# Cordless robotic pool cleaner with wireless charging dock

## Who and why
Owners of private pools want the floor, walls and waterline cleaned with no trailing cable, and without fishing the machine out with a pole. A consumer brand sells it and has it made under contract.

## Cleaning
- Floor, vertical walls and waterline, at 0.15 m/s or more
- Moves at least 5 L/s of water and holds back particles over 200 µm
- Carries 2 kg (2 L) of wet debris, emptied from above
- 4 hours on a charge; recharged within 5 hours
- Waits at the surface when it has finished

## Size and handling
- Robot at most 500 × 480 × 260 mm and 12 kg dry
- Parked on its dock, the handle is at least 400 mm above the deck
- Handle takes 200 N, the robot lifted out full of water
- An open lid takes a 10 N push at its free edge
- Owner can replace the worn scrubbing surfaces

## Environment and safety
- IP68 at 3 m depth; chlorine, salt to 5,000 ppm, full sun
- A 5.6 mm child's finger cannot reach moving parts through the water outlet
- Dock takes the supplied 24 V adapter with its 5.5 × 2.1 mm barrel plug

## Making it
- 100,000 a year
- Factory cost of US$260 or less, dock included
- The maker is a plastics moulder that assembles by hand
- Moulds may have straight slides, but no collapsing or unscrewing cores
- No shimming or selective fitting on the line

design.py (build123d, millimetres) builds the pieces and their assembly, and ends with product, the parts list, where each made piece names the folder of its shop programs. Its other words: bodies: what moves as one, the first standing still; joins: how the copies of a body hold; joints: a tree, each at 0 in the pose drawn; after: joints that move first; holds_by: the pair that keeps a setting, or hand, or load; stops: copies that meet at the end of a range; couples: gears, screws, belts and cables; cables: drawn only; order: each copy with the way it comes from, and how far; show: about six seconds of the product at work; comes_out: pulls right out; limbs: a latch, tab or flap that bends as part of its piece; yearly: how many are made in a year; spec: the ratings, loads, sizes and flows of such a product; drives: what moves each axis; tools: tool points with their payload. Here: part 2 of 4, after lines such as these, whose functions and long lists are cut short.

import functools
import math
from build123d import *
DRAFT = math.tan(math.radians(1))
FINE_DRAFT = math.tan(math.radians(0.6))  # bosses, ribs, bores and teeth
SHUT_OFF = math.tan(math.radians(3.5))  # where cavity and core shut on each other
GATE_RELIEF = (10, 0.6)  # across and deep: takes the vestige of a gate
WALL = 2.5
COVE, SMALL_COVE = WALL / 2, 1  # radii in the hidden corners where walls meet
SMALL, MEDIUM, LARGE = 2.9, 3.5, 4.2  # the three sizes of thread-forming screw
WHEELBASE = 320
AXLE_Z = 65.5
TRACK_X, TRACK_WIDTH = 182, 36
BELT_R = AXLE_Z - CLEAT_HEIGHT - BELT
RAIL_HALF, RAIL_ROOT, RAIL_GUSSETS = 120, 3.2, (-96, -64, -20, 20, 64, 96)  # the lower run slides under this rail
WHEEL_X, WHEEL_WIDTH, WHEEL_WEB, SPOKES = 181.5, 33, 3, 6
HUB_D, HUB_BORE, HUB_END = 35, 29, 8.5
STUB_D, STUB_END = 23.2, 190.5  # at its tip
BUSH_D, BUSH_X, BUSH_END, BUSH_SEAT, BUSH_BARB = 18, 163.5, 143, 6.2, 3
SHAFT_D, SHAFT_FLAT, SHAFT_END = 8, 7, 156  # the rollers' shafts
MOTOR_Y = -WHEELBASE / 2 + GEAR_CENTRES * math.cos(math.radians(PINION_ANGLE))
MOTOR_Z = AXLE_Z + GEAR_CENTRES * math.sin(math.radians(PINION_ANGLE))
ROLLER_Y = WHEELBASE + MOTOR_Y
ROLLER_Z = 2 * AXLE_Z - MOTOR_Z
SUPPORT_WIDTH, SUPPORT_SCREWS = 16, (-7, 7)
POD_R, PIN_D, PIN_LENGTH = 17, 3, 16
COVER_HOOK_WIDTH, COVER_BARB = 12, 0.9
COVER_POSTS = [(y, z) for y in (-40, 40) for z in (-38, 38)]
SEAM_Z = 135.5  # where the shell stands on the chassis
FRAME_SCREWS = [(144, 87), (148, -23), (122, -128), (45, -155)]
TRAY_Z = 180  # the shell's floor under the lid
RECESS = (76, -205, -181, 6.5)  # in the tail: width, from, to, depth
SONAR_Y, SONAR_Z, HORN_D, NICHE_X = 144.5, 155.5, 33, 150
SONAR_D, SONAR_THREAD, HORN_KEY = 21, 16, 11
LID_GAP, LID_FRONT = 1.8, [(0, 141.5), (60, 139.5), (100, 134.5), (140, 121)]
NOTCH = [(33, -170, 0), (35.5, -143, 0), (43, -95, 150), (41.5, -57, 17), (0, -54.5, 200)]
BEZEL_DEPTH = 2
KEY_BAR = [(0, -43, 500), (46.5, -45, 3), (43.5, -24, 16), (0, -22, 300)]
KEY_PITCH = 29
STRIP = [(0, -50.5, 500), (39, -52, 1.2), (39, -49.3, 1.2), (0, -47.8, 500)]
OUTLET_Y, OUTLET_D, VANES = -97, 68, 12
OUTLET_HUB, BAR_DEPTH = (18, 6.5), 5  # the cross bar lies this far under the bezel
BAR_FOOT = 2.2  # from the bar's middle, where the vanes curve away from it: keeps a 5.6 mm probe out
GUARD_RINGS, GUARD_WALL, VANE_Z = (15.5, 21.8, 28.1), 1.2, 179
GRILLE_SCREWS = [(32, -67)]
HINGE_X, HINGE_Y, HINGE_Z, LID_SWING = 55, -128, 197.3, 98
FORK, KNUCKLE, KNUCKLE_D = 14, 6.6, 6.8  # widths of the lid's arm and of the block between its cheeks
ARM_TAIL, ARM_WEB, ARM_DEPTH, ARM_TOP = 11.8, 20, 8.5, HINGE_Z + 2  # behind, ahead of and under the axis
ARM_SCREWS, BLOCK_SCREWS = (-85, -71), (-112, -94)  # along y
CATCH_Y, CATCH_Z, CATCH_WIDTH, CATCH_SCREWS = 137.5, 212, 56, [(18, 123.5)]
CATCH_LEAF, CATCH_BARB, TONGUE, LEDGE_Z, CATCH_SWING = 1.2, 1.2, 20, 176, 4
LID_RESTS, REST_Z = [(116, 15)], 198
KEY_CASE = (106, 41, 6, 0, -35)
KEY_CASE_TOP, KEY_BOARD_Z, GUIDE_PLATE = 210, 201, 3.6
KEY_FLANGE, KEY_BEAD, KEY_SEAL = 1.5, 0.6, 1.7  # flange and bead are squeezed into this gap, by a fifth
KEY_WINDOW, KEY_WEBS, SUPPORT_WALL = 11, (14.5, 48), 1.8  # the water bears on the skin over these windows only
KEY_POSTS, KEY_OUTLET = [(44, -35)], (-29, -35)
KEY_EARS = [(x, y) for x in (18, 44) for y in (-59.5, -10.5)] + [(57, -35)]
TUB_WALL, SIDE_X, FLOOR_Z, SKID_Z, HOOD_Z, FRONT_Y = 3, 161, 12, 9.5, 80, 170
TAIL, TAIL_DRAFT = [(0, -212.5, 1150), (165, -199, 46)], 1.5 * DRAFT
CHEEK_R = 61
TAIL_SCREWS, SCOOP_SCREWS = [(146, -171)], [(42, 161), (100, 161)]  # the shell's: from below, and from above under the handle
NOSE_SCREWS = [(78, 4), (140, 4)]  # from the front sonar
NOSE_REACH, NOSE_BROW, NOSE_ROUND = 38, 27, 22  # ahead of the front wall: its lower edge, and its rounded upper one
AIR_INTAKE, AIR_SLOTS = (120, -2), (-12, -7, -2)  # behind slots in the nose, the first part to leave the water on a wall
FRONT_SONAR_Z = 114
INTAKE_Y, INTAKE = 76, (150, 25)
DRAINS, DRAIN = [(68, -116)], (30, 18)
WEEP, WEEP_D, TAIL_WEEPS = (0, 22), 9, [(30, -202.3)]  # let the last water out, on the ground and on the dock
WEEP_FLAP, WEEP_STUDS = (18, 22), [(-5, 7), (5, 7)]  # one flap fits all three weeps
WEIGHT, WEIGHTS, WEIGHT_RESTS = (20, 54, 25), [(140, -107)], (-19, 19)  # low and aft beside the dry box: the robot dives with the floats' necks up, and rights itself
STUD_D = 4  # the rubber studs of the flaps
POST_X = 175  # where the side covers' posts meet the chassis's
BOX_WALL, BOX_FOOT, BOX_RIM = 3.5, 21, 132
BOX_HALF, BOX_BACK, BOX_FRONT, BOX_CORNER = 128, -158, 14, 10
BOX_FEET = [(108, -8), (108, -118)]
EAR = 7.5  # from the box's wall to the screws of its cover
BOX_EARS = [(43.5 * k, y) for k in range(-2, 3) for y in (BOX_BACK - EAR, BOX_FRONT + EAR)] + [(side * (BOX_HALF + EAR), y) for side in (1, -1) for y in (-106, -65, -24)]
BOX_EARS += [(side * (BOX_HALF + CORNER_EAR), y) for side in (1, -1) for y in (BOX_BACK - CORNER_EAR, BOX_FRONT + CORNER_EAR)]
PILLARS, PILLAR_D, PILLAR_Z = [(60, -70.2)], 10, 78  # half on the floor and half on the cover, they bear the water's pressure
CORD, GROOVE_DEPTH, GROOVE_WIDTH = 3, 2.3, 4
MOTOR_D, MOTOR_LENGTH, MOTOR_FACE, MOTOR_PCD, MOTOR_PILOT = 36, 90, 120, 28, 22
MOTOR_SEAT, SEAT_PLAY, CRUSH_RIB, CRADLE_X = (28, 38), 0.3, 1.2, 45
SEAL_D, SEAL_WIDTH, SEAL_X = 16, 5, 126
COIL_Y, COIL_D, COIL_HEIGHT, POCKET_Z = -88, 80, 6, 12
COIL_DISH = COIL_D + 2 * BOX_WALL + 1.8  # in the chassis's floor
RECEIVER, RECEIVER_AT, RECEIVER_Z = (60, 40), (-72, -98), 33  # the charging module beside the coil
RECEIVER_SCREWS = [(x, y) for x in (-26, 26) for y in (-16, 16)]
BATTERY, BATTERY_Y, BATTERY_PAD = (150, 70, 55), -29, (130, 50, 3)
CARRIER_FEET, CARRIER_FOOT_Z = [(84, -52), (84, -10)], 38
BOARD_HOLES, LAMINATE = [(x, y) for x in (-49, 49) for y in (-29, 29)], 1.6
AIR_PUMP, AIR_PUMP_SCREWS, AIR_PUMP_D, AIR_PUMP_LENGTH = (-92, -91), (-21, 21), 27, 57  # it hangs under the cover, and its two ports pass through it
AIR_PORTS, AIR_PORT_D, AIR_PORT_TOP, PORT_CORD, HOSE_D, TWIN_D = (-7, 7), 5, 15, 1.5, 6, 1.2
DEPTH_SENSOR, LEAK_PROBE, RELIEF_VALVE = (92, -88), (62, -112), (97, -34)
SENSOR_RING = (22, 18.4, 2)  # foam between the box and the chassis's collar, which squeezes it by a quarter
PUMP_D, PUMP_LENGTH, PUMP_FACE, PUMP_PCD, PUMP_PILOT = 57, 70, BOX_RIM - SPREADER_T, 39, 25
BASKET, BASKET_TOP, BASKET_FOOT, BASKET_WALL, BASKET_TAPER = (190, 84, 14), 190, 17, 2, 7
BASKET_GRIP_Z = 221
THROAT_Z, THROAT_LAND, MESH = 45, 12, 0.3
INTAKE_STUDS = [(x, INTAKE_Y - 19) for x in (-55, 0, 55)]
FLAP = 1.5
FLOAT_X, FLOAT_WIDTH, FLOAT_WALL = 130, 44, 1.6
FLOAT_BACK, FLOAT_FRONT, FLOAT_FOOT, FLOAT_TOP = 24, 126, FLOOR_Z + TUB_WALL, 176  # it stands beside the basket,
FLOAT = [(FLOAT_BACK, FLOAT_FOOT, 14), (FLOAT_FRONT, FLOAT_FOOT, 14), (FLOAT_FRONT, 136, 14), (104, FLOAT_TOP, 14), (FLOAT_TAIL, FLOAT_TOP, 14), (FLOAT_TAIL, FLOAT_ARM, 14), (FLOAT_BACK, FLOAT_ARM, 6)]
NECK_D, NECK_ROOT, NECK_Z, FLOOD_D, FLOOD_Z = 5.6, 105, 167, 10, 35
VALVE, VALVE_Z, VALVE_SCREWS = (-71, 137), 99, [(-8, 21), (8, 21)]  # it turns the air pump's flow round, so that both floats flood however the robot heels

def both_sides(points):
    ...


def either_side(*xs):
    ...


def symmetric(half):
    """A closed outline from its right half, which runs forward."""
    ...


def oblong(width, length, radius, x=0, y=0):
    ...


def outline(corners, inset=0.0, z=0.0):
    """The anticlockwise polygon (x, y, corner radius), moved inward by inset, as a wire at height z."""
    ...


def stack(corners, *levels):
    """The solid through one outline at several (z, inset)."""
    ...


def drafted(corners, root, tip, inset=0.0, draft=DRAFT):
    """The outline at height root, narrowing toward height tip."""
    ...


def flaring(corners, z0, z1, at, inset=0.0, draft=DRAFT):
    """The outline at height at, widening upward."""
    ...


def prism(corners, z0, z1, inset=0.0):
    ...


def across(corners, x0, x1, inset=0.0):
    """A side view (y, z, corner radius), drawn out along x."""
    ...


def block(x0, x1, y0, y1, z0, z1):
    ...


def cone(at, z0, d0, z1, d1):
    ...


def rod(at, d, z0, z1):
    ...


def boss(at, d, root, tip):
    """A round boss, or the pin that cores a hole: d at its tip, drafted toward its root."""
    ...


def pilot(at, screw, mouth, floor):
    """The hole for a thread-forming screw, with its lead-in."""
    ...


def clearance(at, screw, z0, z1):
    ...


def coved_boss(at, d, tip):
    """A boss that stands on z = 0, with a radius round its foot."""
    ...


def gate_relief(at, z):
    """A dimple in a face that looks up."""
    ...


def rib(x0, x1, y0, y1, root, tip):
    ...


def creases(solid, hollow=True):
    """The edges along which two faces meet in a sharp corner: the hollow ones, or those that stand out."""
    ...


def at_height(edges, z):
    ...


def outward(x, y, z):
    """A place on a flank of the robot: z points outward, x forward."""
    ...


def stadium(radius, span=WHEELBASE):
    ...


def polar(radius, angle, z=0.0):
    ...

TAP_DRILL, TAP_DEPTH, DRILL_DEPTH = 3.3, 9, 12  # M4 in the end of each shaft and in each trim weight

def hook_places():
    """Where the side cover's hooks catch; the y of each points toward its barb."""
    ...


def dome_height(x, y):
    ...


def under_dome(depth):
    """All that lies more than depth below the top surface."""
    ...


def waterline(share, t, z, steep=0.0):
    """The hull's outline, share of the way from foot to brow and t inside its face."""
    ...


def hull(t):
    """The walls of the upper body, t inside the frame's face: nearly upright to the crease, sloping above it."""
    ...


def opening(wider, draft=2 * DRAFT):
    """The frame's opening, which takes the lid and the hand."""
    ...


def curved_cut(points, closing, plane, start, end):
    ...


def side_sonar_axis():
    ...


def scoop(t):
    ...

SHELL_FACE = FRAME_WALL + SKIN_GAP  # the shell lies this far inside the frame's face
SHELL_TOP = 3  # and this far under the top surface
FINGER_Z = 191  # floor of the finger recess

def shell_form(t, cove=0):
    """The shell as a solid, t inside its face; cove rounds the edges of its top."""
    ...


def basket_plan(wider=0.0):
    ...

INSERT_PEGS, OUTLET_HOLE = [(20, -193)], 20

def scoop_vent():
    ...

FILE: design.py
def make_shell():
    under = TRAY_Z - WALL
    with BuildPart() as shell:
        add(shell_form(0))
        add(shell_form(WALL, COVE), mode=Mode.SUBTRACT)
        add(block(-200, 200, -230, 230, 120, SEAM_Z), mode=Mode.SUBTRACT)
        inside = shell_form(1.2)
        add([boss(at, 9, 200, SEAM_Z) & inside for at in both_sides(TAIL_SCREWS)])
        add([pilot(at, LARGE, SEAM_Z, SEAM_Z + 40) & hull(SHELL_FACE + WALL - 0.5) for at in both_sides(TAIL_SCREWS)] + [clearance(at, LARGE, SEAM_Z - 1, SEAM_Z + 4) for at in both_sides(SCOOP_SCREWS)], mode=Mode.SUBTRACT)
        add(drafted(basket_plan(2.8), TRAY_Z - 1, BASKET_TOP))  # coaming of the basket's well
        fillet(at_height(shell.edges(Select.NEW), TRAY_Z), COVE)
        add(drafted(basket_plan(0.5), BASKET_TOP, under), mode=Mode.SUBTRACT)
        add([boss(at, 5, TRAY_Z - 1, REST_Z) for at in both_sides(LID_RESTS)])
        add([rib(x - 9, x + 9, y - 0.9, y + 0.9, under + 1, FLOAT_TOP) for x, y in both_sides([(FLOAT_X - 8, -50), (FLOAT_X - 8, 20), (FLOAT_X - 8, 85)])])  # hold the floats down
        add([rib(x - 1.1, x + 1.1, INTAKE_Y - 28, INTAKE_Y + 28, under + 1, 130) for x in either_side(BASKET[0] / 2 + 2.5)])  # keep leads and hoses out of the basket's way
        for plan in (oblong(13, 176, 5, x, -59) for x in either_side(HINGE_X)):  # a loop of rib carries each hinge
            add(drafted(plan, under + 1, under - 8, draft=FINE_DRAFT) - drafted(plan, under - 9, under + 2, inset=1.8, draft=FINE_DRAFT))
        add([rib(x - 1, x + 1, CATCH_Y + 0.25, 150, FINGER_Z - 2, LEDGE_Z) & inside for x in (-7, 0, 7)])  # the catch hooks under these ribs
        holes = [clearance(at, SMALL, 160, 215) for at in both_sides(FRAME_SCREWS + KEY_POSTS + [(HINGE_X, y) for y in BLOCK_SCREWS])] + [clearance(at, LARGE, under, TRAY_Z) for at in both_sides(GRILLE_SCREWS)]
        holes += [rod((0, OUTLET_Y), OUTLET_D + 4.6, under, TRAY_Z), rod(KEY_OUTLET, OUTLET_HOLE, under, TRAY_Z), scoop_vent(), gate_relief(KEY_CASE[3:], TRAY_Z)]
        holes += [rod(at, 4, 142, 185) for at in both_sides(INSERT_PEGS)]
        holes += [block(-TONGUE / 2 - 0.6, TONGUE / 2 + 0.6, CATCH_Y - 4.6, CATCH_Y + 0.2, FINGER_Z - WALL - 1, FINGER_Z + 1)]
        holes += [hole.moved(side_sonar_axis()) for hole in (rod((0, 0), SONAR_THREAD + 0.4, -4, 2), block(0, HORN_KEY + 0.2, -1.7, 1.7, -4, 2))]
        add(holes, mode=Mode.SUBTRACT)
    return shell.part


def make_tail_insert():
    width, back, front, depth = RECESS
    floor = SHELL_FACE + depth
    with BuildPart() as insert:
        add(drafted(oblong(width - 7, front - back - 3, 7, 0, (back + front) / 2), 140, 190))
        add(hull(floor - 1.8), mode=Mode.INTERSECT)
        add(hull(floor - 0.03), mode=Mode.SUBTRACT)
        add([cone(at, 147, 3.5, 160, 4) & hull(floor - 1) for at in both_sides(INSERT_PEGS)])
    return insert.part


def lid_front(t):
    points = [(x, y - t) for x, y in LID_FRONT]
    return curved_cut([*((-x, y) for x, y in points[:0:-1]), *points], [(140, 240), (-140, 240)], Plane.XY, 150, 250)


def lid_form(t, depth):
    """The lid as a solid, t inside its face, down to depth below the top surface."""
    notch = stack(symmetric(NOTCH), (180, 0.4 - t), (245, -0.4 - t))
    return (opening(-LID_GAP - t, -DRAFT / 2) & under_dome(t * 1.1)) - under_dome(depth) - lid_front(t) - notch


def lid_reliefs(higher=0.0):
    """Where the lid's rim is cut back: over the shell's ridge in front, and along the narrow bridge behind the light strip, which then bends without harm."""
    return [under_dome(SHELL_TOP - 0.25 - higher) & block(-180, 180, CATCH_Y - 12 - higher, 200, 150, 250), under_dome(WALL - higher) & block(-50 - higher, 50 + higher, -78 - higher, -45, 150, 250)]


LID_RIM = 5
LID_BEAM = [(HINGE_Y + ARM_WEB, 240), (HINGE_Y + ARM_WEB + 0.5, ARM_TOP), (ARM_SCREWS[1] + 5, ARM_TOP), (-10, 208), (105, 216), (106, 240)]  # from the side
BEAM_SPLAY = 13  # ahead of the hinge's arm it turns outward, past the key case


def make_lid():
    with BuildPart() as lid:
        add(lid_form(0, LID_RIM))
        add(lid_form(WALL - 0.3, 12), mode=Mode.SUBTRACT)
        add(lid_reliefs(), mode=Mode.SUBTRACT)
        screws = [((HINGE_X * s, y), ARM_TOP) for s in (1, -1) for y in ARM_SCREWS] + [(at, CATCH_Z) for at in both_sides(CATCH_SCREWS)]
        add([boss(at, 6.2, 240, z) & under_dome(1) for at, z in screws] + [boss(at, 3.5, 220, REST_Z) & under_dome(1) for at in both_sides(LID_RESTS)])
        knee = ARM_SCREWS[1]
        beams = [rib(-0.95, 0.95, 0, length, 235, 190).moved(Pos(side * HINGE_X, knee) * Rot(0, 0, turn)) for side in (1, -1) for length, turn in ((knee - HINGE_Y, 180), (170, -side * BEAM_SPLAY))]
        ribs = [beam & across(LID_BEAM, -110, 110) for beam in beams]  # carry the hinges' load forward
        beam_x = lambda y: HINGE_X + (y - knee) * math.tan(math.radians(BEAM_SPLAY))
        ribs += [rib(-beam_x(y), beam_x(y), y - 0.9, y + 0.9, 235, z) for y, z in ((-3, 210), (INTAKE_Y, BASKET_GRIP_Z + 0.6))]  # the front one keeps the basket in its well
        ribs += [rib(x - 0.8, x + 0.8, HINGE_Y - 3, HINGE_Y + 3, 206, HINGE_Z - 2.5) for x in either_side(HINGE_X - FORK / 2 - 1, HINGE_X + FORK / 2 + 1)]  # shut the hinge pins in
        add([web & under_dome(1) for web in ribs])
        add([pilot(at, SMALL, z, dome_height(*at) - 2.8) for at, z in screws], mode=Mode.SUBTRACT)
        add([drafted(symmetric(KEY_BAR), 240, 215, inset=-1.3), drafted(symmetric(STRIP), 240, 215, inset=-1.1)], mode=Mode.SUBTRACT)
    return lid.part


# ======================================================================== fittings of the upper body
def arm_slot():
    """The room between a hinge arm's cheeks: open above the block, and under the web further on."""
    half = KNUCKLE / 2 + 0.35
    return rib(-half, half, 4 - ARM_TAIL, ARM_WEB, -ARM_DEPTH, 5) + rib(-half, half, 0, 70, -ARM_DEPTH, ARM_TOP - HINGE_Z - WALL)


def arm_form():
    """A hinge arm's side view, wider than the arm; its open end leans."""
    top, end = ARM_TOP - HINGE_Z, ARM_SCREWS[1] - HINGE_Y + 5
    return across([(-ARM_TAIL, -ARM_DEPTH), (end, -ARM_DEPTH), (end - SHUT_OFF * (top + ARM_DEPTH), top), (8, top), (0, 3.4, 3), (0.1 - ARM_TAIL, -2.6)], -FORK, FORK)


def make_hinge_arm():  # a fork round the block, whose closed tail is the lid's stop
    with BuildPart() as arm:
        add(arm_form())
        add(rib(-FORK / 2, FORK / 2, -100, 100, -ARM_DEPTH, 5), mode=Mode.INTERSECT)
        add([arm_slot(), rod((0, 0), PIN_D + 0.1, -FORK, FORK).moved(Rot(0, 90, 0))], mode=Mode.SUBTRACT)
        add([clearance((0, y - HINGE_Y), SMALL, -3, 3) for y in ARM_SCREWS], mode=Mode.SUBTRACT)
    return arm.part


def make_hinge_block():
    foot, back, front = TRAY_Z - HINGE_Z, *(y - HINGE_Y for y in BLOCK_SCREWS)
    swing = math.radians(LID_SWING)
    stop = lambda height: ((ARM_DEPTH + height * math.cos(swing)) / math.sin(swing), height)  # where the arm's underside lies when the lid is open
    with BuildPart() as bracket:
        add(prism([(-1, 0), (0, -3), stop(-6.5), stop(foot), (front + 2, foot), (front + 2, foot + 10), (ARM_WEB - 1, -1.2), (0.5, 3)], -1.8, 1.8))
        add([boss((0, 0), KNUCKLE_D - 0.1, 0, way * KNUCKLE / 2) for way in (1, -1)])
        add([rod((y, 0), 6.5, foot, foot + 9.8).moved(Rot(-90, 0, 0)) for y in (back, front)])
        add([pilot((y, 0), SMALL, foot, foot + 8.5).moved(Rot(-90, 0, 0)) for y in (back, front)], mode=Mode.SUBTRACT)
        add(rod((0, 0), PIN_D + 0.2, -KNUCKLE, KNUCKLE), mode=Mode.SUBTRACT)
    return bracket.part


def make_lid_catch():
    """A springy leaf with a finger pad; z points forward from its face, y up to the lid."""
    hem, ledge, reach = FINGER_Z + 0.8 - CATCH_Z, LEDGE_Z - 0.2 - CATCH_Z, CATCH_SCREWS[0][1] - CATCH_Y
    with BuildPart() as catch:
        add(block(-CATCH_WIDTH / 2, CATCH_WIDTH / 2, hem, 0, -CATCH_LEAF, 0))
        add(rib(-CATCH_WIDTH / 2 + 3, CATCH_WIDTH / 2 - 3, -3, 0, -1, reach - 4.5))
        add(across([(ledge - 4.5, -2), (hem + 1, -2), (hem + 4, -1), (hem + 4, 0), (ledge, 0), (ledge, CATCH_BARB), (ledge - 0.6, CATCH_BARB), (ledge - 4.5, -0.5)], -TONGUE / 2, TONGUE / 2))  # tongue and barb
        with BuildSketch():
            with Locations((0, -11.5)):
                SlotOverall(CATCH_WIDTH - 2, 14)
                SlotOverall(CATCH_WIDTH - 5, 11, mode=Mode.SUBTRACT)
        extrude(amount=2.5)
        add([clearance((x, -reach), SMALL, -4, 1).moved(Rot(-90, 0, 0)) for x, _ in both_sides(CATCH_SCREWS)], mode=Mode.SUBTRACT)
    return catch.part


def key_case_form(t):
    tub = flaring(oblong(*KEY_CASE), TRAY_Z + t, KEY_CASE_TOP + t, KEY_CASE_TOP, inset=t)
    return tub.fillet(COVE + WALL - t, at_height(tub.edges(), TRAY_Z + t))


def key_ears():
    """The places of the screws round the key case; the y of each points at it."""
    return [Pos(x, y) * Rot(0, 0, math.copysign(90, x) if y == KEY_CASE[4] else 180 * (y > KEY_CASE[4])) for x, y in both_sides(KEY_EARS)]


def make_key_case():
    floor, middle = TRAY_Z + WALL, KEY_CASE[4]
    with BuildPart() as case:
        add(key_case_form(0))
        with Locations(key_ears()):
            add([boss((0, 0), 7, KEY_CASE_TOP, KEY_CASE_TOP - 11), rib(-1.5, 1.5, 0, 5.5, KEY_CASE_TOP, KEY_CASE_TOP - 10)])
        add(key_case_form(WALL), mode=Mode.SUBTRACT)
        add([boss(at, 6.5, floor - 1, KEY_BOARD_Z) for at in both_sides(KEY_POSTS)] + [rib(x - 1, x + 1, middle - 12, middle + 15, floor - 1, KEY_BOARD_Z) for x in either_side(KEY_WEBS[0])])
        fillet(at_height(creases(case.part), floor), SMALL_COVE)
        add([pilot(at, SMALL, *span) for at in both_sides(KEY_POSTS) for span in ((TRAY_Z, TRAY_Z + 9), (KEY_BOARD_Z, KEY_BOARD_Z - 9.5))], mode=Mode.SUBTRACT)
        add([pilot(at, SMALL, KEY_CASE_TOP, KEY_CASE_TOP - 11) for at in both_sides(KEY_EARS)] + [rod(KEY_OUTLET, SOCKET_THREAD + 0.2, TRAY_Z, floor)], mode=Mode.SUBTRACT)
    return case.part


def key_bar_form(t):
    return drafted(symmetric(KEY_BAR), KEY_CASE_TOP - 1, 240, inset=t - 0.3) & under_dome(t - 0.6)


KEY_Y, FLANGE_Z = -33, KEY_CASE_TOP + KEY_SEAL - KEY_FLANGE
KEYS_AT = [(k * KEY_PITCH, KEY_Y) for k in (-1, 0, 1)]


def key_bead():
    """Runs round the middle of the key case's rim."""
    plan, tip = oblong(*KEY_CASE), FLANGE_Z - KEY_BEAD
    return stack(plan, (tip, WALL / 2 - 0.35), (FLANGE_Z, WALL / 2 - 0.9)) - stack(plan, (tip, WALL / 2 + 0.35), (FLANGE_Z, WALL / 2 + 0.9))


def make_key_bar():
    """Three keys on a translucent skin, whose flange seals the key case."""
    with BuildPart() as bar:
        add(key_bar_form(0))
        fillet(bar.faces().sort_by(Axis.Z)[-1].edges(), 1)
        add(block(-60, 60, -60, 0, 200, FLANGE_Z + 1), mode=Mode.SUBTRACT)
        add([prism(oblong(*KEY_CASE), FLANGE_Z, FLANGE_Z + KEY_FLANGE), key_bead()])
        add(key_bar_form(2), mode=Mode.SUBTRACT)
        fillet(at_height(bar.edges(Select.NEW), FLANGE_Z), SUPPORT_WALL / 2)  # clears the support's cove
        add([boss(at, KEY_WINDOW - 0.4, KEY_CASE_TOP, 240) & under_dome(0.4) for at in KEYS_AT], mode=Mode.SUBTRACT)  # thin round each plunger
        add([boss(at, 5.5, 240, KEY_BOARD_Z + 7) & under_dome(0) for at in KEYS_AT])
        add([block(x - 0.5, x + 0.5, -50, -15, 220, 240) - under_dome(0.1) for x in (-KEY_PITCH / 2, KEY_PITCH / 2)], mode=Mode.SUBTRACT)
    return bar.part


SUPPORT_GATE_X = KEY_CASE[0] / 2 - WALL - 0.25 - GATE_RELIEF[1]


def make_key_support():
    """Clear; it stands on the key board and backs the skin, so that at 3 m the water puts under 2 N on a switch that needs 2.6."""
    low, middle, feet = FLANGE_Z - SUPPORT_WALL, KEY_CASE[4], KEY_BOARD_Z + LAMINATE
    with BuildPart() as support:
        add([prism(oblong(*KEY_CASE), low, FLANGE_Z, inset=WALL + 0.25), key_bar_form(2.1)])
        add(drafted([(x, y, max(r, 5)) for x, y, r in symmetric(KEY_BAR)], low, 240, inset=1.8 + SUPPORT_WALL) & under_dome(1.5 + SUPPORT_WALL), mode=Mode.SUBTRACT)
        fillet(creases(support.part), SUPPORT_WALL / 2)
        room = key_bar_form(3) + prism(oblong(*KEY_CASE), feet, FLANGE_Z - 0.5)
        add([rib(x - 1, x + 1, middle - 11, middle + 13, 230, feet) & room for x in either_side(*KEY_WEBS)])
        fillet(creases(support.part), SUPPORT_WALL / 3)
        add([rod(at, KEY_WINDOW, 220, 240) for at in KEYS_AT], mode=Mode.SUBTRACT)
        add(prism(oblong(4, KEY_CASE[1], 0, SUPPORT_GATE_X + 2, middle), low, FLANGE_Z), mode=Mode.SUBTRACT)  # a flat makes room for the gate's vestige
    return support.part


def make_light_guide():
    """A clear plate that clamps the key bar's flange; its blade carries the light up to the lid's slot."""
    low = KEY_CASE_TOP + KEY_SEAL
    with BuildPart() as guide:
        add(drafted(oblong(*KEY_CASE), low, low + GUIDE_PLATE))
        with Locations(key_ears()):
            add([drafted(oblong(7, 11, 2.2, 0, 2), low, low + GUIDE_PLATE), rod((0, 0), 6.4, KEY_CASE_TOP, low)])
        add(drafted(symmetric(STRIP), low + 1, 235, inset=-0.05, draft=FINE_DRAFT) & under_dome(0.2))
        add([drafted(symmetric(KEY_BAR), low + 5, low - 1, inset=-0.7)] + [boss(at, SMALL + 0.4, 220, KEY_CASE_TOP) for at in both_sides(KEY_EARS)], mode=Mode.SUBTRACT)
    return guide.part


def bare_board(width, length, holes):
    with BuildPart() as board:
        with BuildSketch():
            RectangleRounded(width, length, 3)
            with Locations(holes):
                Circle(1.6, mode=Mode.SUBTRACT)
        extrude(amount=LAMINATE)
    return board.part


KEY_BOARD, KEY_SOCKET = (98, 34), (KEY_OUTLET[0], 11)


def make_key_board():
    return bare_board(*KEY_BOARD, [(x, 0) for x, _ in both_sides(KEY_POSTS)])


def outlet_hub(t):
    """The oblong hub on the cross bar, t inside its face."""
    top = dome_height(0, OUTLET_Y) - BEZEL_DEPTH - BAR_DEPTH
    return stack(oblong(*OUTLET_HUB, OUTLET_HUB[1] / 2 - 0.05, 0, OUTLET_Y), *((z, t + FINE_DRAFT * (z - top)) for z in (VANE_Z, 225))) & under_dome(BEZEL_DEPTH + BAR_DEPTH - 1 + t)


def make_outlet_grille():
    centre, r, top = (0, OUTLET_Y), OUTLET_D / 2, dome_height(0, OUTLET_Y) - BEZEL_DEPTH
    slope = math.degrees(math.atan((dome_height(0, OUTLET_Y + r) - dome_height(0, OUTLET_Y - r)) / OUTLET_D))
    vane = [(3, -1), (18, -4.5, 40), (r + 1.2, -1), (r + 1.2, 1), (18, -2.5, 38), (3, 1)]
    with BuildPart() as swirl:
        with Locations([Pos(*centre) * Rot(0, 0, 360 * k / VANES) for k in range(VANES) if k % (VANES // 2)]):  # the cross bar stands for two of them
            add(drafted(vane, VANE_Z, 225, draft=FINE_DRAFT))
        with Locations(Pos(0, OUTLET_Y, top) * Rot(slope, 0, 0) * Pos(0, 0, 22)):
            Sphere(38, rotation=(0, 90, 0), mode=Mode.SUBTRACT)  # the vanes dip toward the middle
        add(under_dome(BEZEL_DEPTH + 1.2), mode=Mode.INTERSECT)
        add([rib(-r - 1.4, r + 1.4, OUTLET_Y - 1.3, OUTLET_Y + 1.3, VANE_Z, 225) & under_dome(BEZEL_DEPTH + BAR_DEPTH), outlet_hub(0)])
        add([boss(centre, 2 * radius + GUARD_WALL, VANE_Z, VANE_Z + 3.5) - boss(centre, 2 * radius - GUARD_WALL, VANE_Z + 3.5, VANE_Z) for radius in GUARD_RINGS])
        add([rib(side * (OUTLET_HUB[0] / 2 - 1), side * GUARD_RINGS[0], OUTLET_Y, OUTLET_Y - side * BAR_FOOT, VANE_Z, VANE_Z + 3.5) for side in (1, -1)])  # the bar's foot, from the hub to the smallest ring
    plan = drafted(symmetric(NOTCH), 190, 235, inset=0.6, draft=FINE_DRAFT) & opening(-1, -FINE_DRAFT)
    with BuildPart() as grille:
        add(plan)
        add([under_dome(BEZEL_DEPTH + WALL), plan - under_dome(BEZEL_DEPTH)], mode=Mode.SUBTRACT)
        add(cone(centre, TRAY_Z - WALL + 0.2, OUTLET_D + 4.2, 230, OUTLET_D + 6.4) & under_dome(BEZEL_DEPTH + 1))
        fillet(creases(grille.part), SMALL_COVE)
        add([boss(at, 8.2, 230, TRAY_Z) & under_dome(BEZEL_DEPTH + 1) for at in both_sides(GRILLE_SCREWS)])
        add([cone(centre, VANE_Z, OUTLET_D - 0.5, 235, OUTLET_D + 1.6), cone(centre, TRAY_Z - 5, OUTLET_D + 0.1, VANE_Z, OUTLET_D - 0.5)] + [pilot(at, LARGE, TRAY_Z, dome_height(*at) - BEZEL_DEPTH - WALL) for at in both_sides(GRILLE_SCREWS)], mode=Mode.SUBTRACT)
        fillet(grille.faces().filter_by(GeomType.BEZIER).sort_by(Axis.Z)[-1].inner_wires()[0].edges(), 1.1)
        add(swirl.part)
        add(outlet_hub(1.6), mode=Mode.SUBTRACT)
    return grille.part


def make_sonar_horn():
    with BuildPart() as horn:
        with BuildSketch(Plane.XZ):
            Polygon((SONAR_THREAD / 2 + 0.2, 0), (HORN_D / 2 - 2.5, 0), (HORN_D / 2 + 1.5, 32), (HORN_D / 2 - 0.3, 32), (HORN_D / 2 - 4.1, 2), (SONAR_THREAD / 2 + 0.2, 2), align=None)
        revolve(axis=Axis.Z)
        fillet(creases(horn.part), SMALL_COVE)
        add(hull(SHELL_FACE + 0.2).moved(side_sonar_axis().inverse()), mode=Mode.INTERSECT)
        add(block(SONAR_THREAD / 2 + 0.3, HORN_KEY, -1.5, 1.5, -2, 1))  # key against turning
    return horn.part


# ======================================================================== chassis
CORNERS = [(side, end) for side in (1, -1) for end in (-1, 1)]  # right or left, rear or front

def front_wall():
    """The outer face of the chassis's front wall, at the sonar: z points forward, y up."""
    return Plane((0, FRONT_Y, FRONT_SONAR_Z), x_dir=(-1, 0, 0), z_dir=(0, 1, -DRAFT)).location


def side_wall_inside(z, t=TUB_WALL):
    return SIDE_X - t + FINE_DRAFT * (z - SEAM_Z)


def tail_plan(t, corner=TAIL[1]):
    return flaring(symmetric([TAIL[0], corner, (corner[0], 230)]), 0, 150, SEAM_Z, inset=t, draft=TAIL_DRAFT)


def tub_form(t):
    """The chassis's tub as a solid, t inside its face."""
    wall = lambda z: FRONT_Y + DRAFT * (z - FRONT_SONAR_Z)
    bay = [(143, FLOOR_Z, 8), (144.5, 57, 20)]
    side_view = [*bay, (wall(HOOD_Z + 2), HOOD_Z + 2, 6), (wall(160), 160), (-240, 160), (-240, HOOD_Z), (-168, HOOD_Z, 20), *((-y, z, r) for y, z, r in bay[::-1])]
    flanks = flaring(oblong(2 * (SIDE_X - t), 600, 0), 0, 150, SEAM_Z, draft=FINE_DRAFT if t else 0)
    wells = [cone(at, 40, 13 + 2 * t * 0.8, SEAM_Z - TUB_WALL + t, 10.5 + 2 * t * 0.8) for at in both_sides(TAIL_SCREWS)]
    wells += [cone(at, 40, 12 + 2 * t * 0.8, SEAM_Z - 19 + t, 10 + 2 * t * 0.8) for at in both_sides(SCOOP_SCREWS)]
    wells += [cone(at, 5, 11 + 2 * t * 0.8, BOX_FOOT - TUB_WALL + t, 10.5 + 2 * t * 0.8) for at in both_sides(BOX_FEET + WEIGHTS)]
    return (across(side_view, -170, 170, inset=t) & tail_plan(t) & flanks).cut(*wells)


def hook_windows(wider):
    return [prism(oblong(COVER_HOOK_WIDTH - 0.3, 2.7, 0, 0, -1.35), -6, 3, inset=-wider).moved(place) for place in hook_places()]


def slide_rail():
    """Backs the track's lower run between the wheels, so that the track and not the floor of the tub rides over a step."""
    under, reach = 0.2 - BELT_R, TRACK_X - 0.5 - SIDE_X
    sole = [(RAIL_HALF - 14, under, 40), (RAIL_HALF, under + 3)]
    back = [(RAIL_HALF - 0.6, under + 3 + RAIL_ROOT), (RAIL_HALF - 14.3, under + RAIL_ROOT, 40 - RAIL_ROOT)]
    gusset = across([(under + 1, -1), (under + 14, -1), (under + 14, 0), (under + RAIL_ROOT - 0.5, reach - 1), (under + 1, reach - 1)], -5, 5) & rib(-1.1, 1.1, -AXLE_Z, 0, -1, reach)
    return [drafted(symmetric(sole + back), -1, reach, draft=FINE_DRAFT), *(gusset.moved(Pos(x, 0)) for x in RAIL_GUSSETS)]


def flank_fittings(side):
    """What stands on one side wall, and the holes through it."""
    place, up = outward(side * SIDE_X, 0, AXLE_Z), side
    axles = [(end * WHEELBASE / 2, 0) for end in (1, -1)]
    seats = [(y, up * (z - AXLE_Z)) for y, z in ((MOTOR_Y, MOTOR_Z), (ROLLER_Y, ROLLER_Z), (-ROLLER_Y, ROLLER_Z))]
    hub, stub, post = WHEEL_X - WHEEL_WIDTH / 2 - 0.3 - SIDE_X, STUB_END - SIDE_X, POST_X - SIDE_X
    solids, holes = [], []
    for at in axles:
        tube = coved_boss(at, STUB_D, stub) - boss(at, STUB_D - 5.2, stub, 0)
        collar = coved_boss(at, HUB_D, hub) - boss(at, HUB_D - 5, hub, 0)
        solids += [tube, collar, boss(at, 8.5, -1, stub), rib(at[0] - 10, at[0] + 10, -1.1, 1.1, -1, stub - 2), rib(at[0] - 1.1, at[0] + 1.1, -10, 10, -1, stub - 2)]
        holes += [pilot(at, LARGE, stub, 2)]
    solids += [boss(at, BUSH_D + 5, -1, BUSH_X - SIDE_X) for at in seats]
    solids += [rib(x - a, x + a, y - b, y + b, -1, top) for x, y in COVER_POSTS for span, top in ((5.5, post), (2.4, post + 5)) for a, b in ((span, 1), (1, span))]  # stepped crosses that locate the side cover
    solids += [solid.moved(Rot(0, 0, 90 - 90 * up)) for solid in slide_rail()]
    holes += [rod(at, BUSH_D, -6, 5) for at in seats] + hook_windows(0)
    return [s.moved(place) for s in solids], [h.moved(place) for h in holes]


def between_cheeks():
    right = [(SIDE_X - 2.6 - z * FINE_DRAFT, z) for z in (-40, 180)]
    return prism([*right, *((-x, z) for x, z in right[::-1])], -300, 300).moved(Plane.XZ.location)


def cheek(side):
    """The side wall's round-ended plate, which guides the track."""
    plate = drafted(stadium(CHEEK_R), -5, 0, draft=2 * DRAFT).moved(outward(side * SIDE_X, 0, AXLE_Z))
    return plate - between_cheeks()


def drain_studs():
    return [(x + dx, y + DRAIN[1] / 2 + 6) for x, y in both_sides(DRAINS) for dx in (-10, 10)]


def throat_plan(wider=0.0):
    """The inside of the basket's throat, at its foot."""
    return oblong(INTAKE[0] + 5.5 + 2 * wider, INTAKE[1] + 5.5 + THROAT_LAND + 2 * wider, 8.7 + wider, 0, INTAKE_Y - THROAT_LAND / 2)


def weep_flaps():
    """The middle of each weep's flap, on the underside that it closes."""
    return [(WEEP[0], WEEP[1] + 3.5, FLOOR_Z), *((x, y + 7.3, HOOD_Z) for x, y in both_sides(TAIL_WEEPS))]


def valve_screws():
    return [(VALVE[0] + x, VALVE[1] + y) for x, y in VALVE_SCREWS]


def weight_pocket(x, y):
    """A fence round a trim weight, and two rests as high as its screw's well."""
    plan, root, rim, half = oblong(*WEIGHT[:2], 0, x, y), FLOOR_Z + TUB_WALL - 1, BOX_FOOT + 4, WEIGHT[0] / 2 + 1
    fence = drafted(plan, root, rim, inset=-2.4) - drafted(plan, rim, root, inset=-0.4, draft=FINE_DRAFT)
    return [fence, *(rib(x - half, x + half, y + dy - 1, y + dy + 1, root, BOX_FOOT) for dy in WEIGHT_RESTS)]


def make_chassis():
    floor, under, flank = FLOOR_Z + TUB_WALL, SEAM_Z - TUB_WALL, side_wall_inside(0)
    band = lambda t, z0, z1: Solid.extrude(Face(waterline(0, t, z0)), (0, 0, z1 - z0))
    slope = prism([(-200, under + 0.6), (-150, under), (-150, 120), (150, 120), (150, under), (200, under + 0.6), (200, 110), (-200, 110)][::-1], -250, 250).moved(Plane.XZ.location)
    lip = (band(SHELL_FACE + WALL + 0.3, SEAM_Z - 1, SEAM_Z + 2.5) - band(SHELL_FACE + WALL + 2, SEAM_Z - 2, SEAM_Z + 3)) & block(-200, 200, -230, 115, 100, 150)
    with BuildPart() as chassis:
        add([tub_form(0), band(SHELL_FACE + 0.3, under, SEAM_Z) - scoop(-0.3) - slope])
        fillet([edge for edge in creases(chassis.part).filter_by_position(Axis.Z, under - 1, under + 1) if edge.center().Y < FRONT_Y and not edge.is_closed], TUB_WALL / 2)  # under the deck, but for the nose's seat
        add([cheek(1), cheek(-1)])
        fillet([edge for edge in creases(chassis.part).filter_by_position(Axis.Z, 0, HOOD_Z - 1) if abs(edge.center().X) > flank], SMALL_COVE)
        room = tub_form(TUB_WALL)
        rim = [edge for edge in creases(room, False).filter_by_position(Axis.Z, 0, SEAM_Z) if abs(edge.center().X) > flank or edge.center().Y < TAIL[1][1] + 15 or edge.is_closed and edge.center().Z < BOX_FOOT]
        add([room.fillet(TUB_WALL / 2, rim), block(-200, 200, -230, 230, SEAM_Z, 170)], mode=Mode.SUBTRACT)
        add(lip)  # locates the shell
        (right, right_holes), (left, left_holes) = flank_fittings(1), flank_fittings(-1)
        add(right + left)
        bracket = across([(FRONT_Y - 3, HOOD_Z), (ROLLER_Y + 11.5, HOOD_Z), (ROLLER_Y + 11.5, HOOD_Z + TUB_WALL), (FRONT_Y - 3, HOOD_Z + TUB_WALL)], -15, 15)
        mouth, collar = oblong(*INTAKE, 6, 0, INTAKE_Y), throat_plan(-0.35)
        fittings = [bracket & drafted(oblong(24, 40, 0), -4, 40).moved(front_wall() * Pos(0, HOOD_Z - FRONT_SONAR_Z)), prism(mouth, SKID_Z, FLOOR_Z + 1, inset=-2.2)]
        fittings += [drafted(collar, floor - 1, BASKET_FOOT + 6) - drafted(collar, BASKET_FOOT + 7, floor, inset=1.9, draft=FINE_DRAFT)]  # fills the basket's throat
        fittings += [boss(DEPTH_SENSOR, SENSOR_RING[0], floor - 1, BOX_FOOT - 0.75 * SENSOR_RING[2]) - boss(DEPTH_SENSOR, SENSOR_RING[1], BOX_FOOT, floor)]  # keeps the suction off the depth sensor
        fittings += [solid for at in both_sides(WEIGHTS) for solid in weight_pocket(*at)]
        for side in (1, -1):  # skids, and the floats' pockets
            inner, outer, back = side * (FLOAT_X - FLOAT_WIDTH / 2 - 0.2), side * (FLOAT_X + FLOAT_WIDTH / 2 + 0.2), FLOAT_BACK - 0.2
            fittings += [block(side * 124, side * 127, -130, 130, SKID_Z, FLOOR_Z + 1), rib(inner, inner - side * 2, back + 14, back + 88, floor - 1, 30), *(rib(side * x, side * 158, y, y + 2, floor - 1, 36) for x, y in ((FLOAT_X + FLOOD_D / 2 + 1, back - 2), (116, FLOAT_FRONT + 0.2)))]
            fittings += [rib(outer, side * 158.5, y - 1, y + 1, floor - 1, 45) for y in (back + 22, back + 80)]
        within = tub_form(1)
        fittings += [rib(x - 6.9, x + 6.9, y + 2, FRONT_Y, 70, SEAM_Z - 16) & within for x, y in both_sides(SCOOP_SCREWS)]  # webs from the screws' wells to the front wall
        fittings += [boss(at, 7.5, 60, VALVE_Z) & within for at in valve_screws()]
        fittings += [cone((0, COIL_Y), SKID_Z, COIL_DISH + 4.4, FLOOR_Z + 0.5, COIL_DISH + 10)]  # shields the coil's pocket in the dry box
        add(fittings + [boss(at, 8.6, SEAM_Z - 17, SEAM_Z) for at in both_sides(SCOOP_SCREWS)])
        holes = [rod(WEEP, WEEP_D, 5, floor + 1), prism(mouth, 5, 30), boss((0, COIL_Y), COIL_DISH, floor + 1, POCKET_Z - 0.3), gate_relief((0, COIL_Y), POCKET_Z - 0.3)] + [pilot(at, MEDIUM, VALVE_Z, 77) for at in valve_screws()]
        holes += [prism(oblong(DRAIN[0] / 2 - 1, DRAIN[1], 4, x + way * (DRAIN[0] / 4 + 0.5), y), 5, floor + 1) for x, y in both_sides(DRAINS) for way in (1, -1)]  # a bar backs each flap
        holes += [prism(oblong(12, 2.4, 1.2, *at), HOOD_Z - 1, HOOD_Z + TUB_WALL + 1) for at in both_sides(TAIL_WEEPS)]
        holes += [rod((x + dx, y + dy), STUD_D, z - 1, z + TUB_WALL + 1) for x, y, z in weep_flaps() for dx, dy in WEEP_STUDS]
        holes += [prism(oblong(14, 2.4, 1.2, DEPTH_SENSOR[0], DEPTH_SENSOR[1] + dy), 5, floor + 1) for dy in (-5, 0, 5)] + [rod(at, STUD_D, 5, floor + 1) for at in drain_studs()]
        holes += [pilot(at, LARGE, SEAM_Z, SEAM_Z - 16) for at in both_sides(SCOOP_SCREWS)]
        holes += [clearance(at, LARGE, under - 1, SEAM_Z + 1) for at in both_sides(TAIL_SCREWS)] + [clearance(at, LARGE, floor, BOX_FOOT + 1) for at in both_sides(BOX_FEET + WEIGHTS)]
        holes += [clearance((0, end * ROLLER_Y + dy), MEDIUM, HOOD_Z - 1, HOOD_Z + 5) for end in (1, -1) for dy in SUPPORT_SCREWS]
        holes += [hole.moved(front_wall()) for hole in (rod((0, 0), SONAR_THREAD + 0.4, -4, 1), clearance(AIR_INTAKE, INTAKE_THREAD, -4, 1), *(clearance(at, MEDIUM, -4, 1) for at in both_sides(NOSE_SCREWS)))]
        add(holes + right_holes + left_holes, mode=Mode.SUBTRACT)
    return chassis.part


def make_trim_weight():
    with BuildPart() as weight:
        Box(*WEIGHT, align=(Align.CENTER, Align.CENTER, Align.MIN))
        add([rod((0, 0), 4, 0, TAP_DEPTH), rod((0, 0), TAP_DRILL, 0, DRILL_DEPTH), cone((0, 0), DRILL_DEPTH, TAP_DRILL, DRILL_DEPTH + 0.3 * TAP_DRILL, 0)], mode=Mode.SUBTRACT)
    return weight.part


def nose_form(t):
    low, high = HOOD_Z - 1 - FRONT_SONAR_Z, SEAM_Z - TUB_WALL - 0.4 - FRONT_SONAR_Z
    side_view = [(low - 0.2, -10), (high + 0.2, -10), (high - 0.4, NOSE_BROW, NOSE_ROUND), (low + 0.6, NOSE_REACH, 3.5)]
    body = across(side_view, -170, 170, inset=t) & drafted(oblong(2 * (SIDE_X - 4.8), 200, 0), 0 if not t else -1, 45, inset=t)
    return body - cone((0, 0), -2, SONAR_D + 1.5 + 2 * t, 40, SONAR_D + 6 + 2 * t)


def nose_notch():
    """Room for the bracket of the front rollers' support."""
    reach = 29.6
    return flaring(oblong(25, 8, 0, 0, HOOD_Z - FRONT_SONAR_Z - 1.5), -1, reach, reach, draft=-SHUT_OFF)


def make_nose():
    """The rounded front between the tracks; z points forward from the chassis's front wall."""
    with BuildPart() as nose:
        add(nose_form(0))
        room = nose_form(WALL)
        add(room.fillet(COVE, [edge for edge in creases(room, False).filter_by_position(Axis.Z, 0, NOSE_REACH) if abs(edge.center().X) > SONAR_D]), mode=Mode.SUBTRACT)
        add([boss(at, 7.5, 40, 0) & nose_form(1) for at in both_sides(NOSE_SCREWS)])
        add([pilot(at, MEDIUM, 0, 38) & nose_form(WALL - 0.3) for at in both_sides(NOSE_SCREWS)] + [nose_notch()], mode=Mode.SUBTRACT)
        add([prism(oblong(18, 1.8, 0.8, AIR_INTAKE[0], y), 20, NOSE_REACH) for y in AIR_SLOTS], mode=Mode.SUBTRACT)
    return nose.part


def flap(width, length, studs, grip):
    """A rubber flap on z = 0 whose studs pull through a wall of that thickness below it."""
    with BuildPart() as leaf:
        with BuildSketch():
            RectangleRounded(width, length, 4)
        extrude(amount=FLAP)
        for at in studs:
            add([rod(at, STUD_D, 0, -grip), cone(at, -grip, STUD_D + 1.4, -grip - 2.5, STUD_D - 1.5)])
    return leaf.part


DRAIN_FLAP, INTAKE_FLAP = (DRAIN[0] + 8, DRAIN[1] + 16, 3), (INTAKE[0] + 6, INTAKE[1] + 15, -4.5)  # width, length, and its middle ahead of the opening's


def make_drain_flap():
    return flap(*DRAIN_FLAP[:2], [(x, DRAIN[1] / 2 + 6 - DRAIN_FLAP[2]) for x in (-10, 10)], TUB_WALL)


def make_weep_flap():
    return flap(*WEEP_FLAP, WEEP_STUDS, TUB_WALL)


def make_intake_flap():
    return flap(*INTAKE_FLAP[:2], [(x, y - INTAKE_Y - INTAKE_FLAP[2]) for x, y in INTAKE_STUDS], BASKET_WALL)


# ======================================================================== basket and floats
def basket_body(t, z0, z1):
    return flaring(basket_plan(), z0, z1, BASKET_TOP, inset=t, draft=BASKET_TAPER / (BASKET_TOP - BASKET_FOOT))


def basket_form(t):
    return basket_body(t, BASKET_FOOT + t, BASKET_TOP + 1 + 2 * t) - drafted(throat_plan(), BASKET_FOOT - 1, THROAT_Z - BASKET_WALL + t, inset=-t)


def basket_windows(quarter):
    """The windows of one wall, as far in as the mesh: 0 front, 1 left, 2 back, 3 right."""
    rows = [(BASKET_FOOT + 12, 98), (106, BASKET_TOP - 12)]
    spans = [(-24, 24)] if quarter % 2 else [(-72, -40), (-35, -2.5), (2.5, 35), (40, 72)]
    plane = Pos(0, INTAKE_Y) * Rot(0, 0, 90 * quarter) * Rot(-90, 0, 0)
    return [prism(oblong(b - a, z1 - z0, 3, (a + b) / 2, -(z0 + z1) / 2), 26, 130).moved(plane) - basket_body(BASKET_WALL, 10, 200) for a, b in spans for z0, z1 in rows]


HOOK_WIDTH, HOOK_BARB, BARB_WIDTH, BASKET_LID_HEIGHT = 26, 1.5, 16, 10.5
BASKET_EAR = BASKET[0] / 2 + 9.5


def make_basket():
    rim = BASKET_TOP + WALL
    with BuildPart() as basket:
        add(basket_form(0))
        add([prism(basket_plan(6.5), BASKET_TOP, rim), prism(oblong(2 * BASKET_EAR, HOOK_WIDTH + 5, 3, 0, INTAKE_Y), BASKET_TOP, rim)])
        add(basket_form(BASKET_WALL), mode=Mode.SUBTRACT)
        add([window for quarter in range(4) for window in basket_windows(quarter) if window.volume], mode=Mode.SUBTRACT)
        add([prism(oblong(*INTAKE, 5, 0, INTAKE_Y), THROAT_Z - 3, THROAT_Z + 1)] + [rod(at, STUD_D, THROAT_Z - 3, THROAT_Z + 1) for at in INTAKE_STUDS], mode=Mode.SUBTRACT)
    return basket.part


def make_filter_mesh():
    with BuildPart() as mesh:
        add(basket_body(BASKET_WALL, BASKET_FOOT + BASKET_WALL, BASKET_TOP - 4))
        add(basket_body(BASKET_WALL + MESH, BASKET_FOOT, BASKET_TOP), mode=Mode.SUBTRACT)
    return mesh.part


def basket_lid_form(t):
    rim = BASKET_TOP + WALL
    grip = drafted(oblong(90, 13, 6.4, 0, INTAKE_Y), rim, BASKET_GRIP_Z - t, inset=t, draft=2 * DRAFT)
    return drafted(basket_plan(6), rim - t, rim + BASKET_LID_HEIGHT - t, inset=t) + grip


def barb_windows():
    """The ways by which the mould reaches the basket lid's barbs; their three open sides lean."""
    low, high = BASKET_TOP - 0.1, BASKET_TOP + 15
    wedge = flaring(oblong(2 * HOOK_BARB, BARB_WIDTH, 0, BASKET_EAR), low, high, low, inset=-0.2, draft=SHUT_OFF) & rib(0, BASKET_EAR + 0.45, -HOOK_WIDTH, HOOK_WIDTH, high, low)
    return [wedge.moved(Pos(0, INTAKE_Y) * Rot(0, 0, turn)) for turn in (0, 180)]


def hook_lane():
    """As wide as the basket lid's hooks, whose edges lean."""
    top = BASKET_TOP + WALL + BASKET_LID_HEIGHT
    return flaring(oblong(240, HOOK_WIDTH, 0), BASKET_TOP - 4, top + 1, top, draft=-SHUT_OFF)


def basket_hook():
    """From ahead: a bridge from the lid's top, and the leaf that hangs from it outside the basket's ear."""
    top, face, tip = BASKET_TOP + WALL + BASKET_LID_HEIGHT, BASKET_EAR + 0.2, BASKET_TOP - 4
    return [(BASKET[0] / 2 + 5, top - BASKET_WALL), (face + 0.1, top - BASKET_WALL), (face - 0.05, tip), (face + 2.3, tip), (face + 2.1, top, 1), (BASKET[0] / 2 + 5, top)]


def make_basket_lid():  # its barbs point inward, so that lifting by the grip draws them further under the ears
    rim, top, face, point = BASKET_TOP + WALL, BASKET_TOP + WALL + BASKET_LID_HEIGHT, BASKET_EAR + 0.2, BASKET_EAR - HOOK_BARB
    barb = [(face, BASKET_TOP - 4), (face + 1, BASKET_TOP - 4), (face + 1, BASKET_TOP - 0.1), (point, BASKET_TOP - 0.1), (point, BASKET_TOP - 0.7)]
    length, width = (side / 2 - BASKET_WALL - 0.2 for side in BASKET[:2])
    with BuildPart() as lid:
        add(basket_lid_form(0))
        add(basket_lid_form(BASKET_WALL), mode=Mode.SUBTRACT)
        ribs = [rib(-length, length, INTAKE_Y + y - 0.8, INTAKE_Y + y + 0.8, top - 1, rim - 2) for y in either_side(18)]  # stiffen it, and locate it in the basket's mouth
        add(ribs + [rib(x - 0.8, x + 0.8, INTAKE_Y - width, INTAKE_Y + width, top - 1, rim - 2) for x in either_side(60)])
        with Locations((0, INTAKE_Y)), PolarLocations(0, 2):
            add(prism(basket_hook(), -HOOK_WIDTH, HOOK_WIDTH).moved(Rot(90, 0, 0)) & hook_lane())
        add(barb_windows(), mode=Mode.SUBTRACT)
        with Locations((0, INTAKE_Y)), PolarLocations(0, 2):
            add(prism(barb, -BARB_WIDTH / 2, BARB_WIDTH / 2).moved(Rot(90, 0, 0)))
    return lid.part


def float_form(t):
    """A float; x runs from its middle, across the mould's parting, and the neck points forward."""
    half, neck, at = FLOAT_WIDTH / 2, NECK_D - 2 * t, (0, -NECK_Z)
    with BuildPart() as tank:
        add(stack(FLOAT, (t - half, t + 0.6), (0, t), (half - t, t + 0.6)).moved(Plane.YZ.location))
        fillet([e for face in tank.faces().filter_by(Axis.X) for e in face.edges()], 7 - t)
        barb = cone(at, FLOAT_FRONT - 4, neck + 1, FLOAT_FRONT - 1, neck - 0.2) + cone(at, FLOAT_FRONT - 4, neck + 1, FLOAT_FRONT - 5.5, neck - 0.2)
        with Locations((0, NECK_ROOT, NECK_Z)):
            Sphere(8 - t, rotation=(90, 0, 0))  # leads the wall into the neck
        add([s.moved(Rot(-90, 0, 0)) for s in (rod(at, neck, NECK_ROOT, FLOAT_FRONT + t), barb)])
    return tank.part


def make_float():
    with BuildPart() as tank:
        add(float_form(0))
        add(float_form(FLOAT_WALL), mode=Mode.SUBTRACT)
        add(rod((0, -FLOOD_Z), FLOOD_D, FLOAT_BACK - 1, FLOAT_BACK + 5).moved(Rot(-90, 0, 0)), mode=Mode.SUBTRACT)  # water floods in here
    return tank.part


# ======================================================================== dry box and pump
BOX_PLAN = oblong(2 * BOX_HALF, BOX_FRONT - BOX_BACK, BOX_CORNER, 0, (BOX_FRONT + BOX_BACK) / 2)
BOX_FLOOR = BOX_FOOT + BOX_WALL
BOX_FLANGE = BOX_RIM - 4.4


def box_form(t):
    step = [(-200, 0), (-139.6, 0), (-140.7, 62, 8), (-170, 92), (-200, 92)]  # over the rear rollers' bay
    body = flaring(BOX_PLAN, BOX_FOOT + t, BOX_RIM + t, BOX_RIM, inset=t) - across(step, -150, 150, inset=-t)
    thin = t * WALL / BOX_WALL
    return body + boss((0, COIL_Y), COIL_D + 1 + 2 * (BOX_WALL - t), BOX_FLOOR + 1, POCKET_Z + thin)


def ear_tie(x, y):
    """The rib from one of the box's ears to its wall."""
    out = x - min(max(x, BOX_CORNER - BOX_HALF), BOX_HALF - BOX_CORNER), y - min(max(y, BOX_BACK + BOX_CORNER), BOX_FRONT - BOX_CORNER)
    return rib(-EAR - 2.6, 0, -1.1, 1.1, BOX_RIM - 1, BOX_RIM - 12).moved(Pos(x, y) * Rot(0, 0, math.degrees(math.atan2(out[1], out[0]))))


def flange_holes(circle, start=0):
    return [tuple(polar(circle / 2, math.radians(start + 90 * k)))[:2] for k in range(4)]


MOTOR_SCREWS = flange_holes(MOTOR_PCD, 45)


def motor_face(side):
    """Where a gearmotor's flange lies: z points outward, y up."""
    return outward(side * MOTOR_FACE, MOTOR_Y, MOTOR_Z) * Rot(0, 0, 90 - 90 * side)


def receiver_posts():
    return [(RECEIVER_AT[0] + x, RECEIVER_AT[1] + y) for x, y in RECEIVER_SCREWS]


def make_dry_box():
    mouth = SEAL_X + 2 * SEAL_WIDTH + 0.2 - MOTOR_FACE
    with BuildPart() as box:
        add([box_form(0), prism(BOX_PLAN, BOX_FLANGE, BOX_RIM, inset=-5)])
        fillet(creases(box.part), BOX_WALL / 2)
        add([boss(at, 8, BOX_RIM, BOX_RIM - 13) for at in BOX_EARS])
        add([ear_tie(*at) for at in BOX_EARS])
        with Locations(motor_face(1), motor_face(-1)):  # the seals' housing, and a level pad for the screws' O-rings
            add([boss((0, 0), SEAL_D + 4.4, 5, mouth), prism(oblong(MOTOR_SEAT[0], MOTOR_SEAT[0], 4.5), 5, BOX_HALF - MOTOR_FACE)])
        room = box_form(BOX_WALL)
        add(room.fillet(BOX_WALL / 2, creases(room, False).filter_by_position(Axis.Z, BOX_FOOT, BOX_RIM)), mode=Mode.SUBTRACT)
        motors = rod((0, 0), MOTOR_D + 0.1, -2 * MOTOR_FACE, 0).moved(motor_face(1))
        fittings = [(rib(x - 1.5, x + 1.5, BOX_BACK, MOTOR_Y + 12, BOX_FOOT, MOTOR_Z - 10) & box_form(1.5)) - motors for x in either_side(CRADLE_X)]  # carry the motors' tails
        fittings += [boss(at, 9, BOX_FLOOR - 1, BOX_FOOT + 17.5) for at in both_sides(BOX_FEET)] + [boss(at, 7.5, BOX_FLOOR - 1, CARRIER_FOOT_Z) for at in both_sides(CARRIER_FEET)]
        fittings += [boss(at, 6.5, BOX_FLOOR - 1, RECEIVER_Z) for at in receiver_posts()]
        fittings += [solid for x, y in both_sides(PILLARS) for solid in (boss((x, y), PILLAR_D, BOX_FLOOR - 1, PILLAR_Z), rib(x - 16, x + 16, y - 1.2, y + 1.2, BOX_FLOOR - 1, BOX_FLOOR + 14))]
        fittings += [rib(x - 1.1, x + 1.1, BATTERY_Y + BATTERY[1] / 2 + 0.2, BOX_FRONT - 3.5, BOX_FLOOR - 1, BOX_FLOOR + 14) for x in (-55, 55)]  # with the pillars, a fence for the battery
        fittings += [rib(side * (BATTERY[0] / 2 + 0.1), side * (BATTERY[0] / 2 + 9), BATTERY_Y - 3, BATTERY_Y - 0.8, BOX_FLOOR - 1, BOX_FLOOR + 14) for side in (1, -1)]
        add(fittings)
        fillet([edge for edge in at_height(creases(box.part), BOX_FLOOR) if edge.is_closed], SMALL_COVE)
        holes = [prism(BOX_PLAN, BOX_RIM - GROOVE_DEPTH, BOX_RIM + 1, inset=-0.3 - GROOVE_WIDTH / 2) - prism(BOX_PLAN, BOX_FLANGE, BOX_RIM + 2, inset=GROOVE_WIDTH / 2 - 0.3)]
        holes += [pilot(at, MEDIUM, BOX_RIM, BOX_RIM - 11) for at in BOX_EARS] + [pilot(at, LARGE, BOX_FOOT, BOX_FOOT + 14.5) for at in both_sides(BOX_FEET)]
        holes += [pilot(at, MEDIUM, CARRIER_FOOT_Z, BOX_FLOOR) for at in both_sides(CARRIER_FEET)] + [pilot(at, SMALL, RECEIVER_Z, BOX_FLOOR - 0.5) for at in receiver_posts()]
        holes += [rod(DEPTH_SENSOR, 10.2, BOX_FOOT - 1, BOX_FLOOR + 1)] + [boss(at, PILLAR_D - 5, PILLAR_Z, BOX_FLOOR) for at in both_sides(PILLARS)]
        bores = [rod((0, 0), SEAL_D, 1, mouth), cone((0, 0), mouth - 0.8, SEAL_D, mouth + 0.2, SEAL_D + 0.8), *(clearance(at, 3, 1, 10) for at in MOTOR_SCREWS)]
        add(holes + [bore.moved(motor_face(side)) for side in (1, -1) for bore in bores], mode=Mode.SUBTRACT)
    return box.part


def crush_ribs(at, circle, root, tip):
    """Six beads with a lead-in, which centre a pilot whatever the mouldings' scatter."""
    lead = tip + math.copysign(0.4, root - tip)
    places = [Vector(at) + polar(circle / 2, k * math.pi / 3) for k in range(6)]
    return [rod((p.X, p.Y), CRUSH_RIB, root, lead) + cone((p.X, p.Y), lead, CRUSH_RIB, tip, CRUSH_RIB / 2) for p in places]


def make_motor_seat():
    """Centres a gearmotor on its seals: the motor's pilot fits its recess, and its spigot the seals' bore. Its back lies on the box's drafted wall."""
    back, spigot = BOX_HALF - BOX_WALL - DRAFT * (BOX_RIM - MOTOR_Z) - MOTOR_FACE, SEAL_X - MOTOR_FACE
    recess = MOTOR_PILOT + SEAT_PLAY
    with BuildPart() as seat:
        add(drafted(oblong(*MOTOR_SEAT, 4.5), 0, spigot))
        split(bisect_by=Plane((0, 0, back), z_dir=(0, -DRAFT, 1)), keep=Keep.BOTTOM)
        add(rod((0, 0), SEAL_D - SEAT_PLAY, 1, spigot))
        chamfer(seat.edges().group_by(Axis.Z)[-1], 0.4)
        add([rod((0, 0), recess, 0, 2.1), cone((0, 0), 0, recess + 0.6, 0.3, recess), rod((0, 0), SHAFT_D + 1, 0, spigot), *(clearance(at, 3, 0, spigot) for at in MOTOR_SCREWS)], mode=Mode.SUBTRACT)
        add(crush_ribs((0, 0), SEAL_D - CRUSH_RIB, 3, spigot - 0.4) + crush_ribs((0, 0), MOTOR_PILOT + CRUSH_RIB, 2.5, 0.3))
    return seat.part


def make_box_gasket():
    with BuildPart() as gasket:
        path = outline(BOX_PLAN, -0.3, CORD / 2)
        with BuildSketch(Plane(path @ 0, z_dir=path % 0)):
            Circle(CORD / 2)
        sweep(path=path)
    return gasket.part


PUMP_SCREWS, PUMP_COLLAR = [(x, OUTLET_Y + y) for x, y in flange_holes(PUMP_PCD)], PUMP_PILOT + 4
AIR_PUMP_EARS, AIR_PUMP_PORTS = [(AIR_PUMP[0], AIR_PUMP[1] + y) for y in AIR_PUMP_SCREWS], [(AIR_PUMP[0] + x, AIR_PUMP[1]) for x in AIR_PORTS]
COVER_RIB, PORT_GLAND = 7, (AIR_PORT_D + 1.6 * PORT_CORD, 2)  # the glands squeeze the ports' O-rings by a fifth
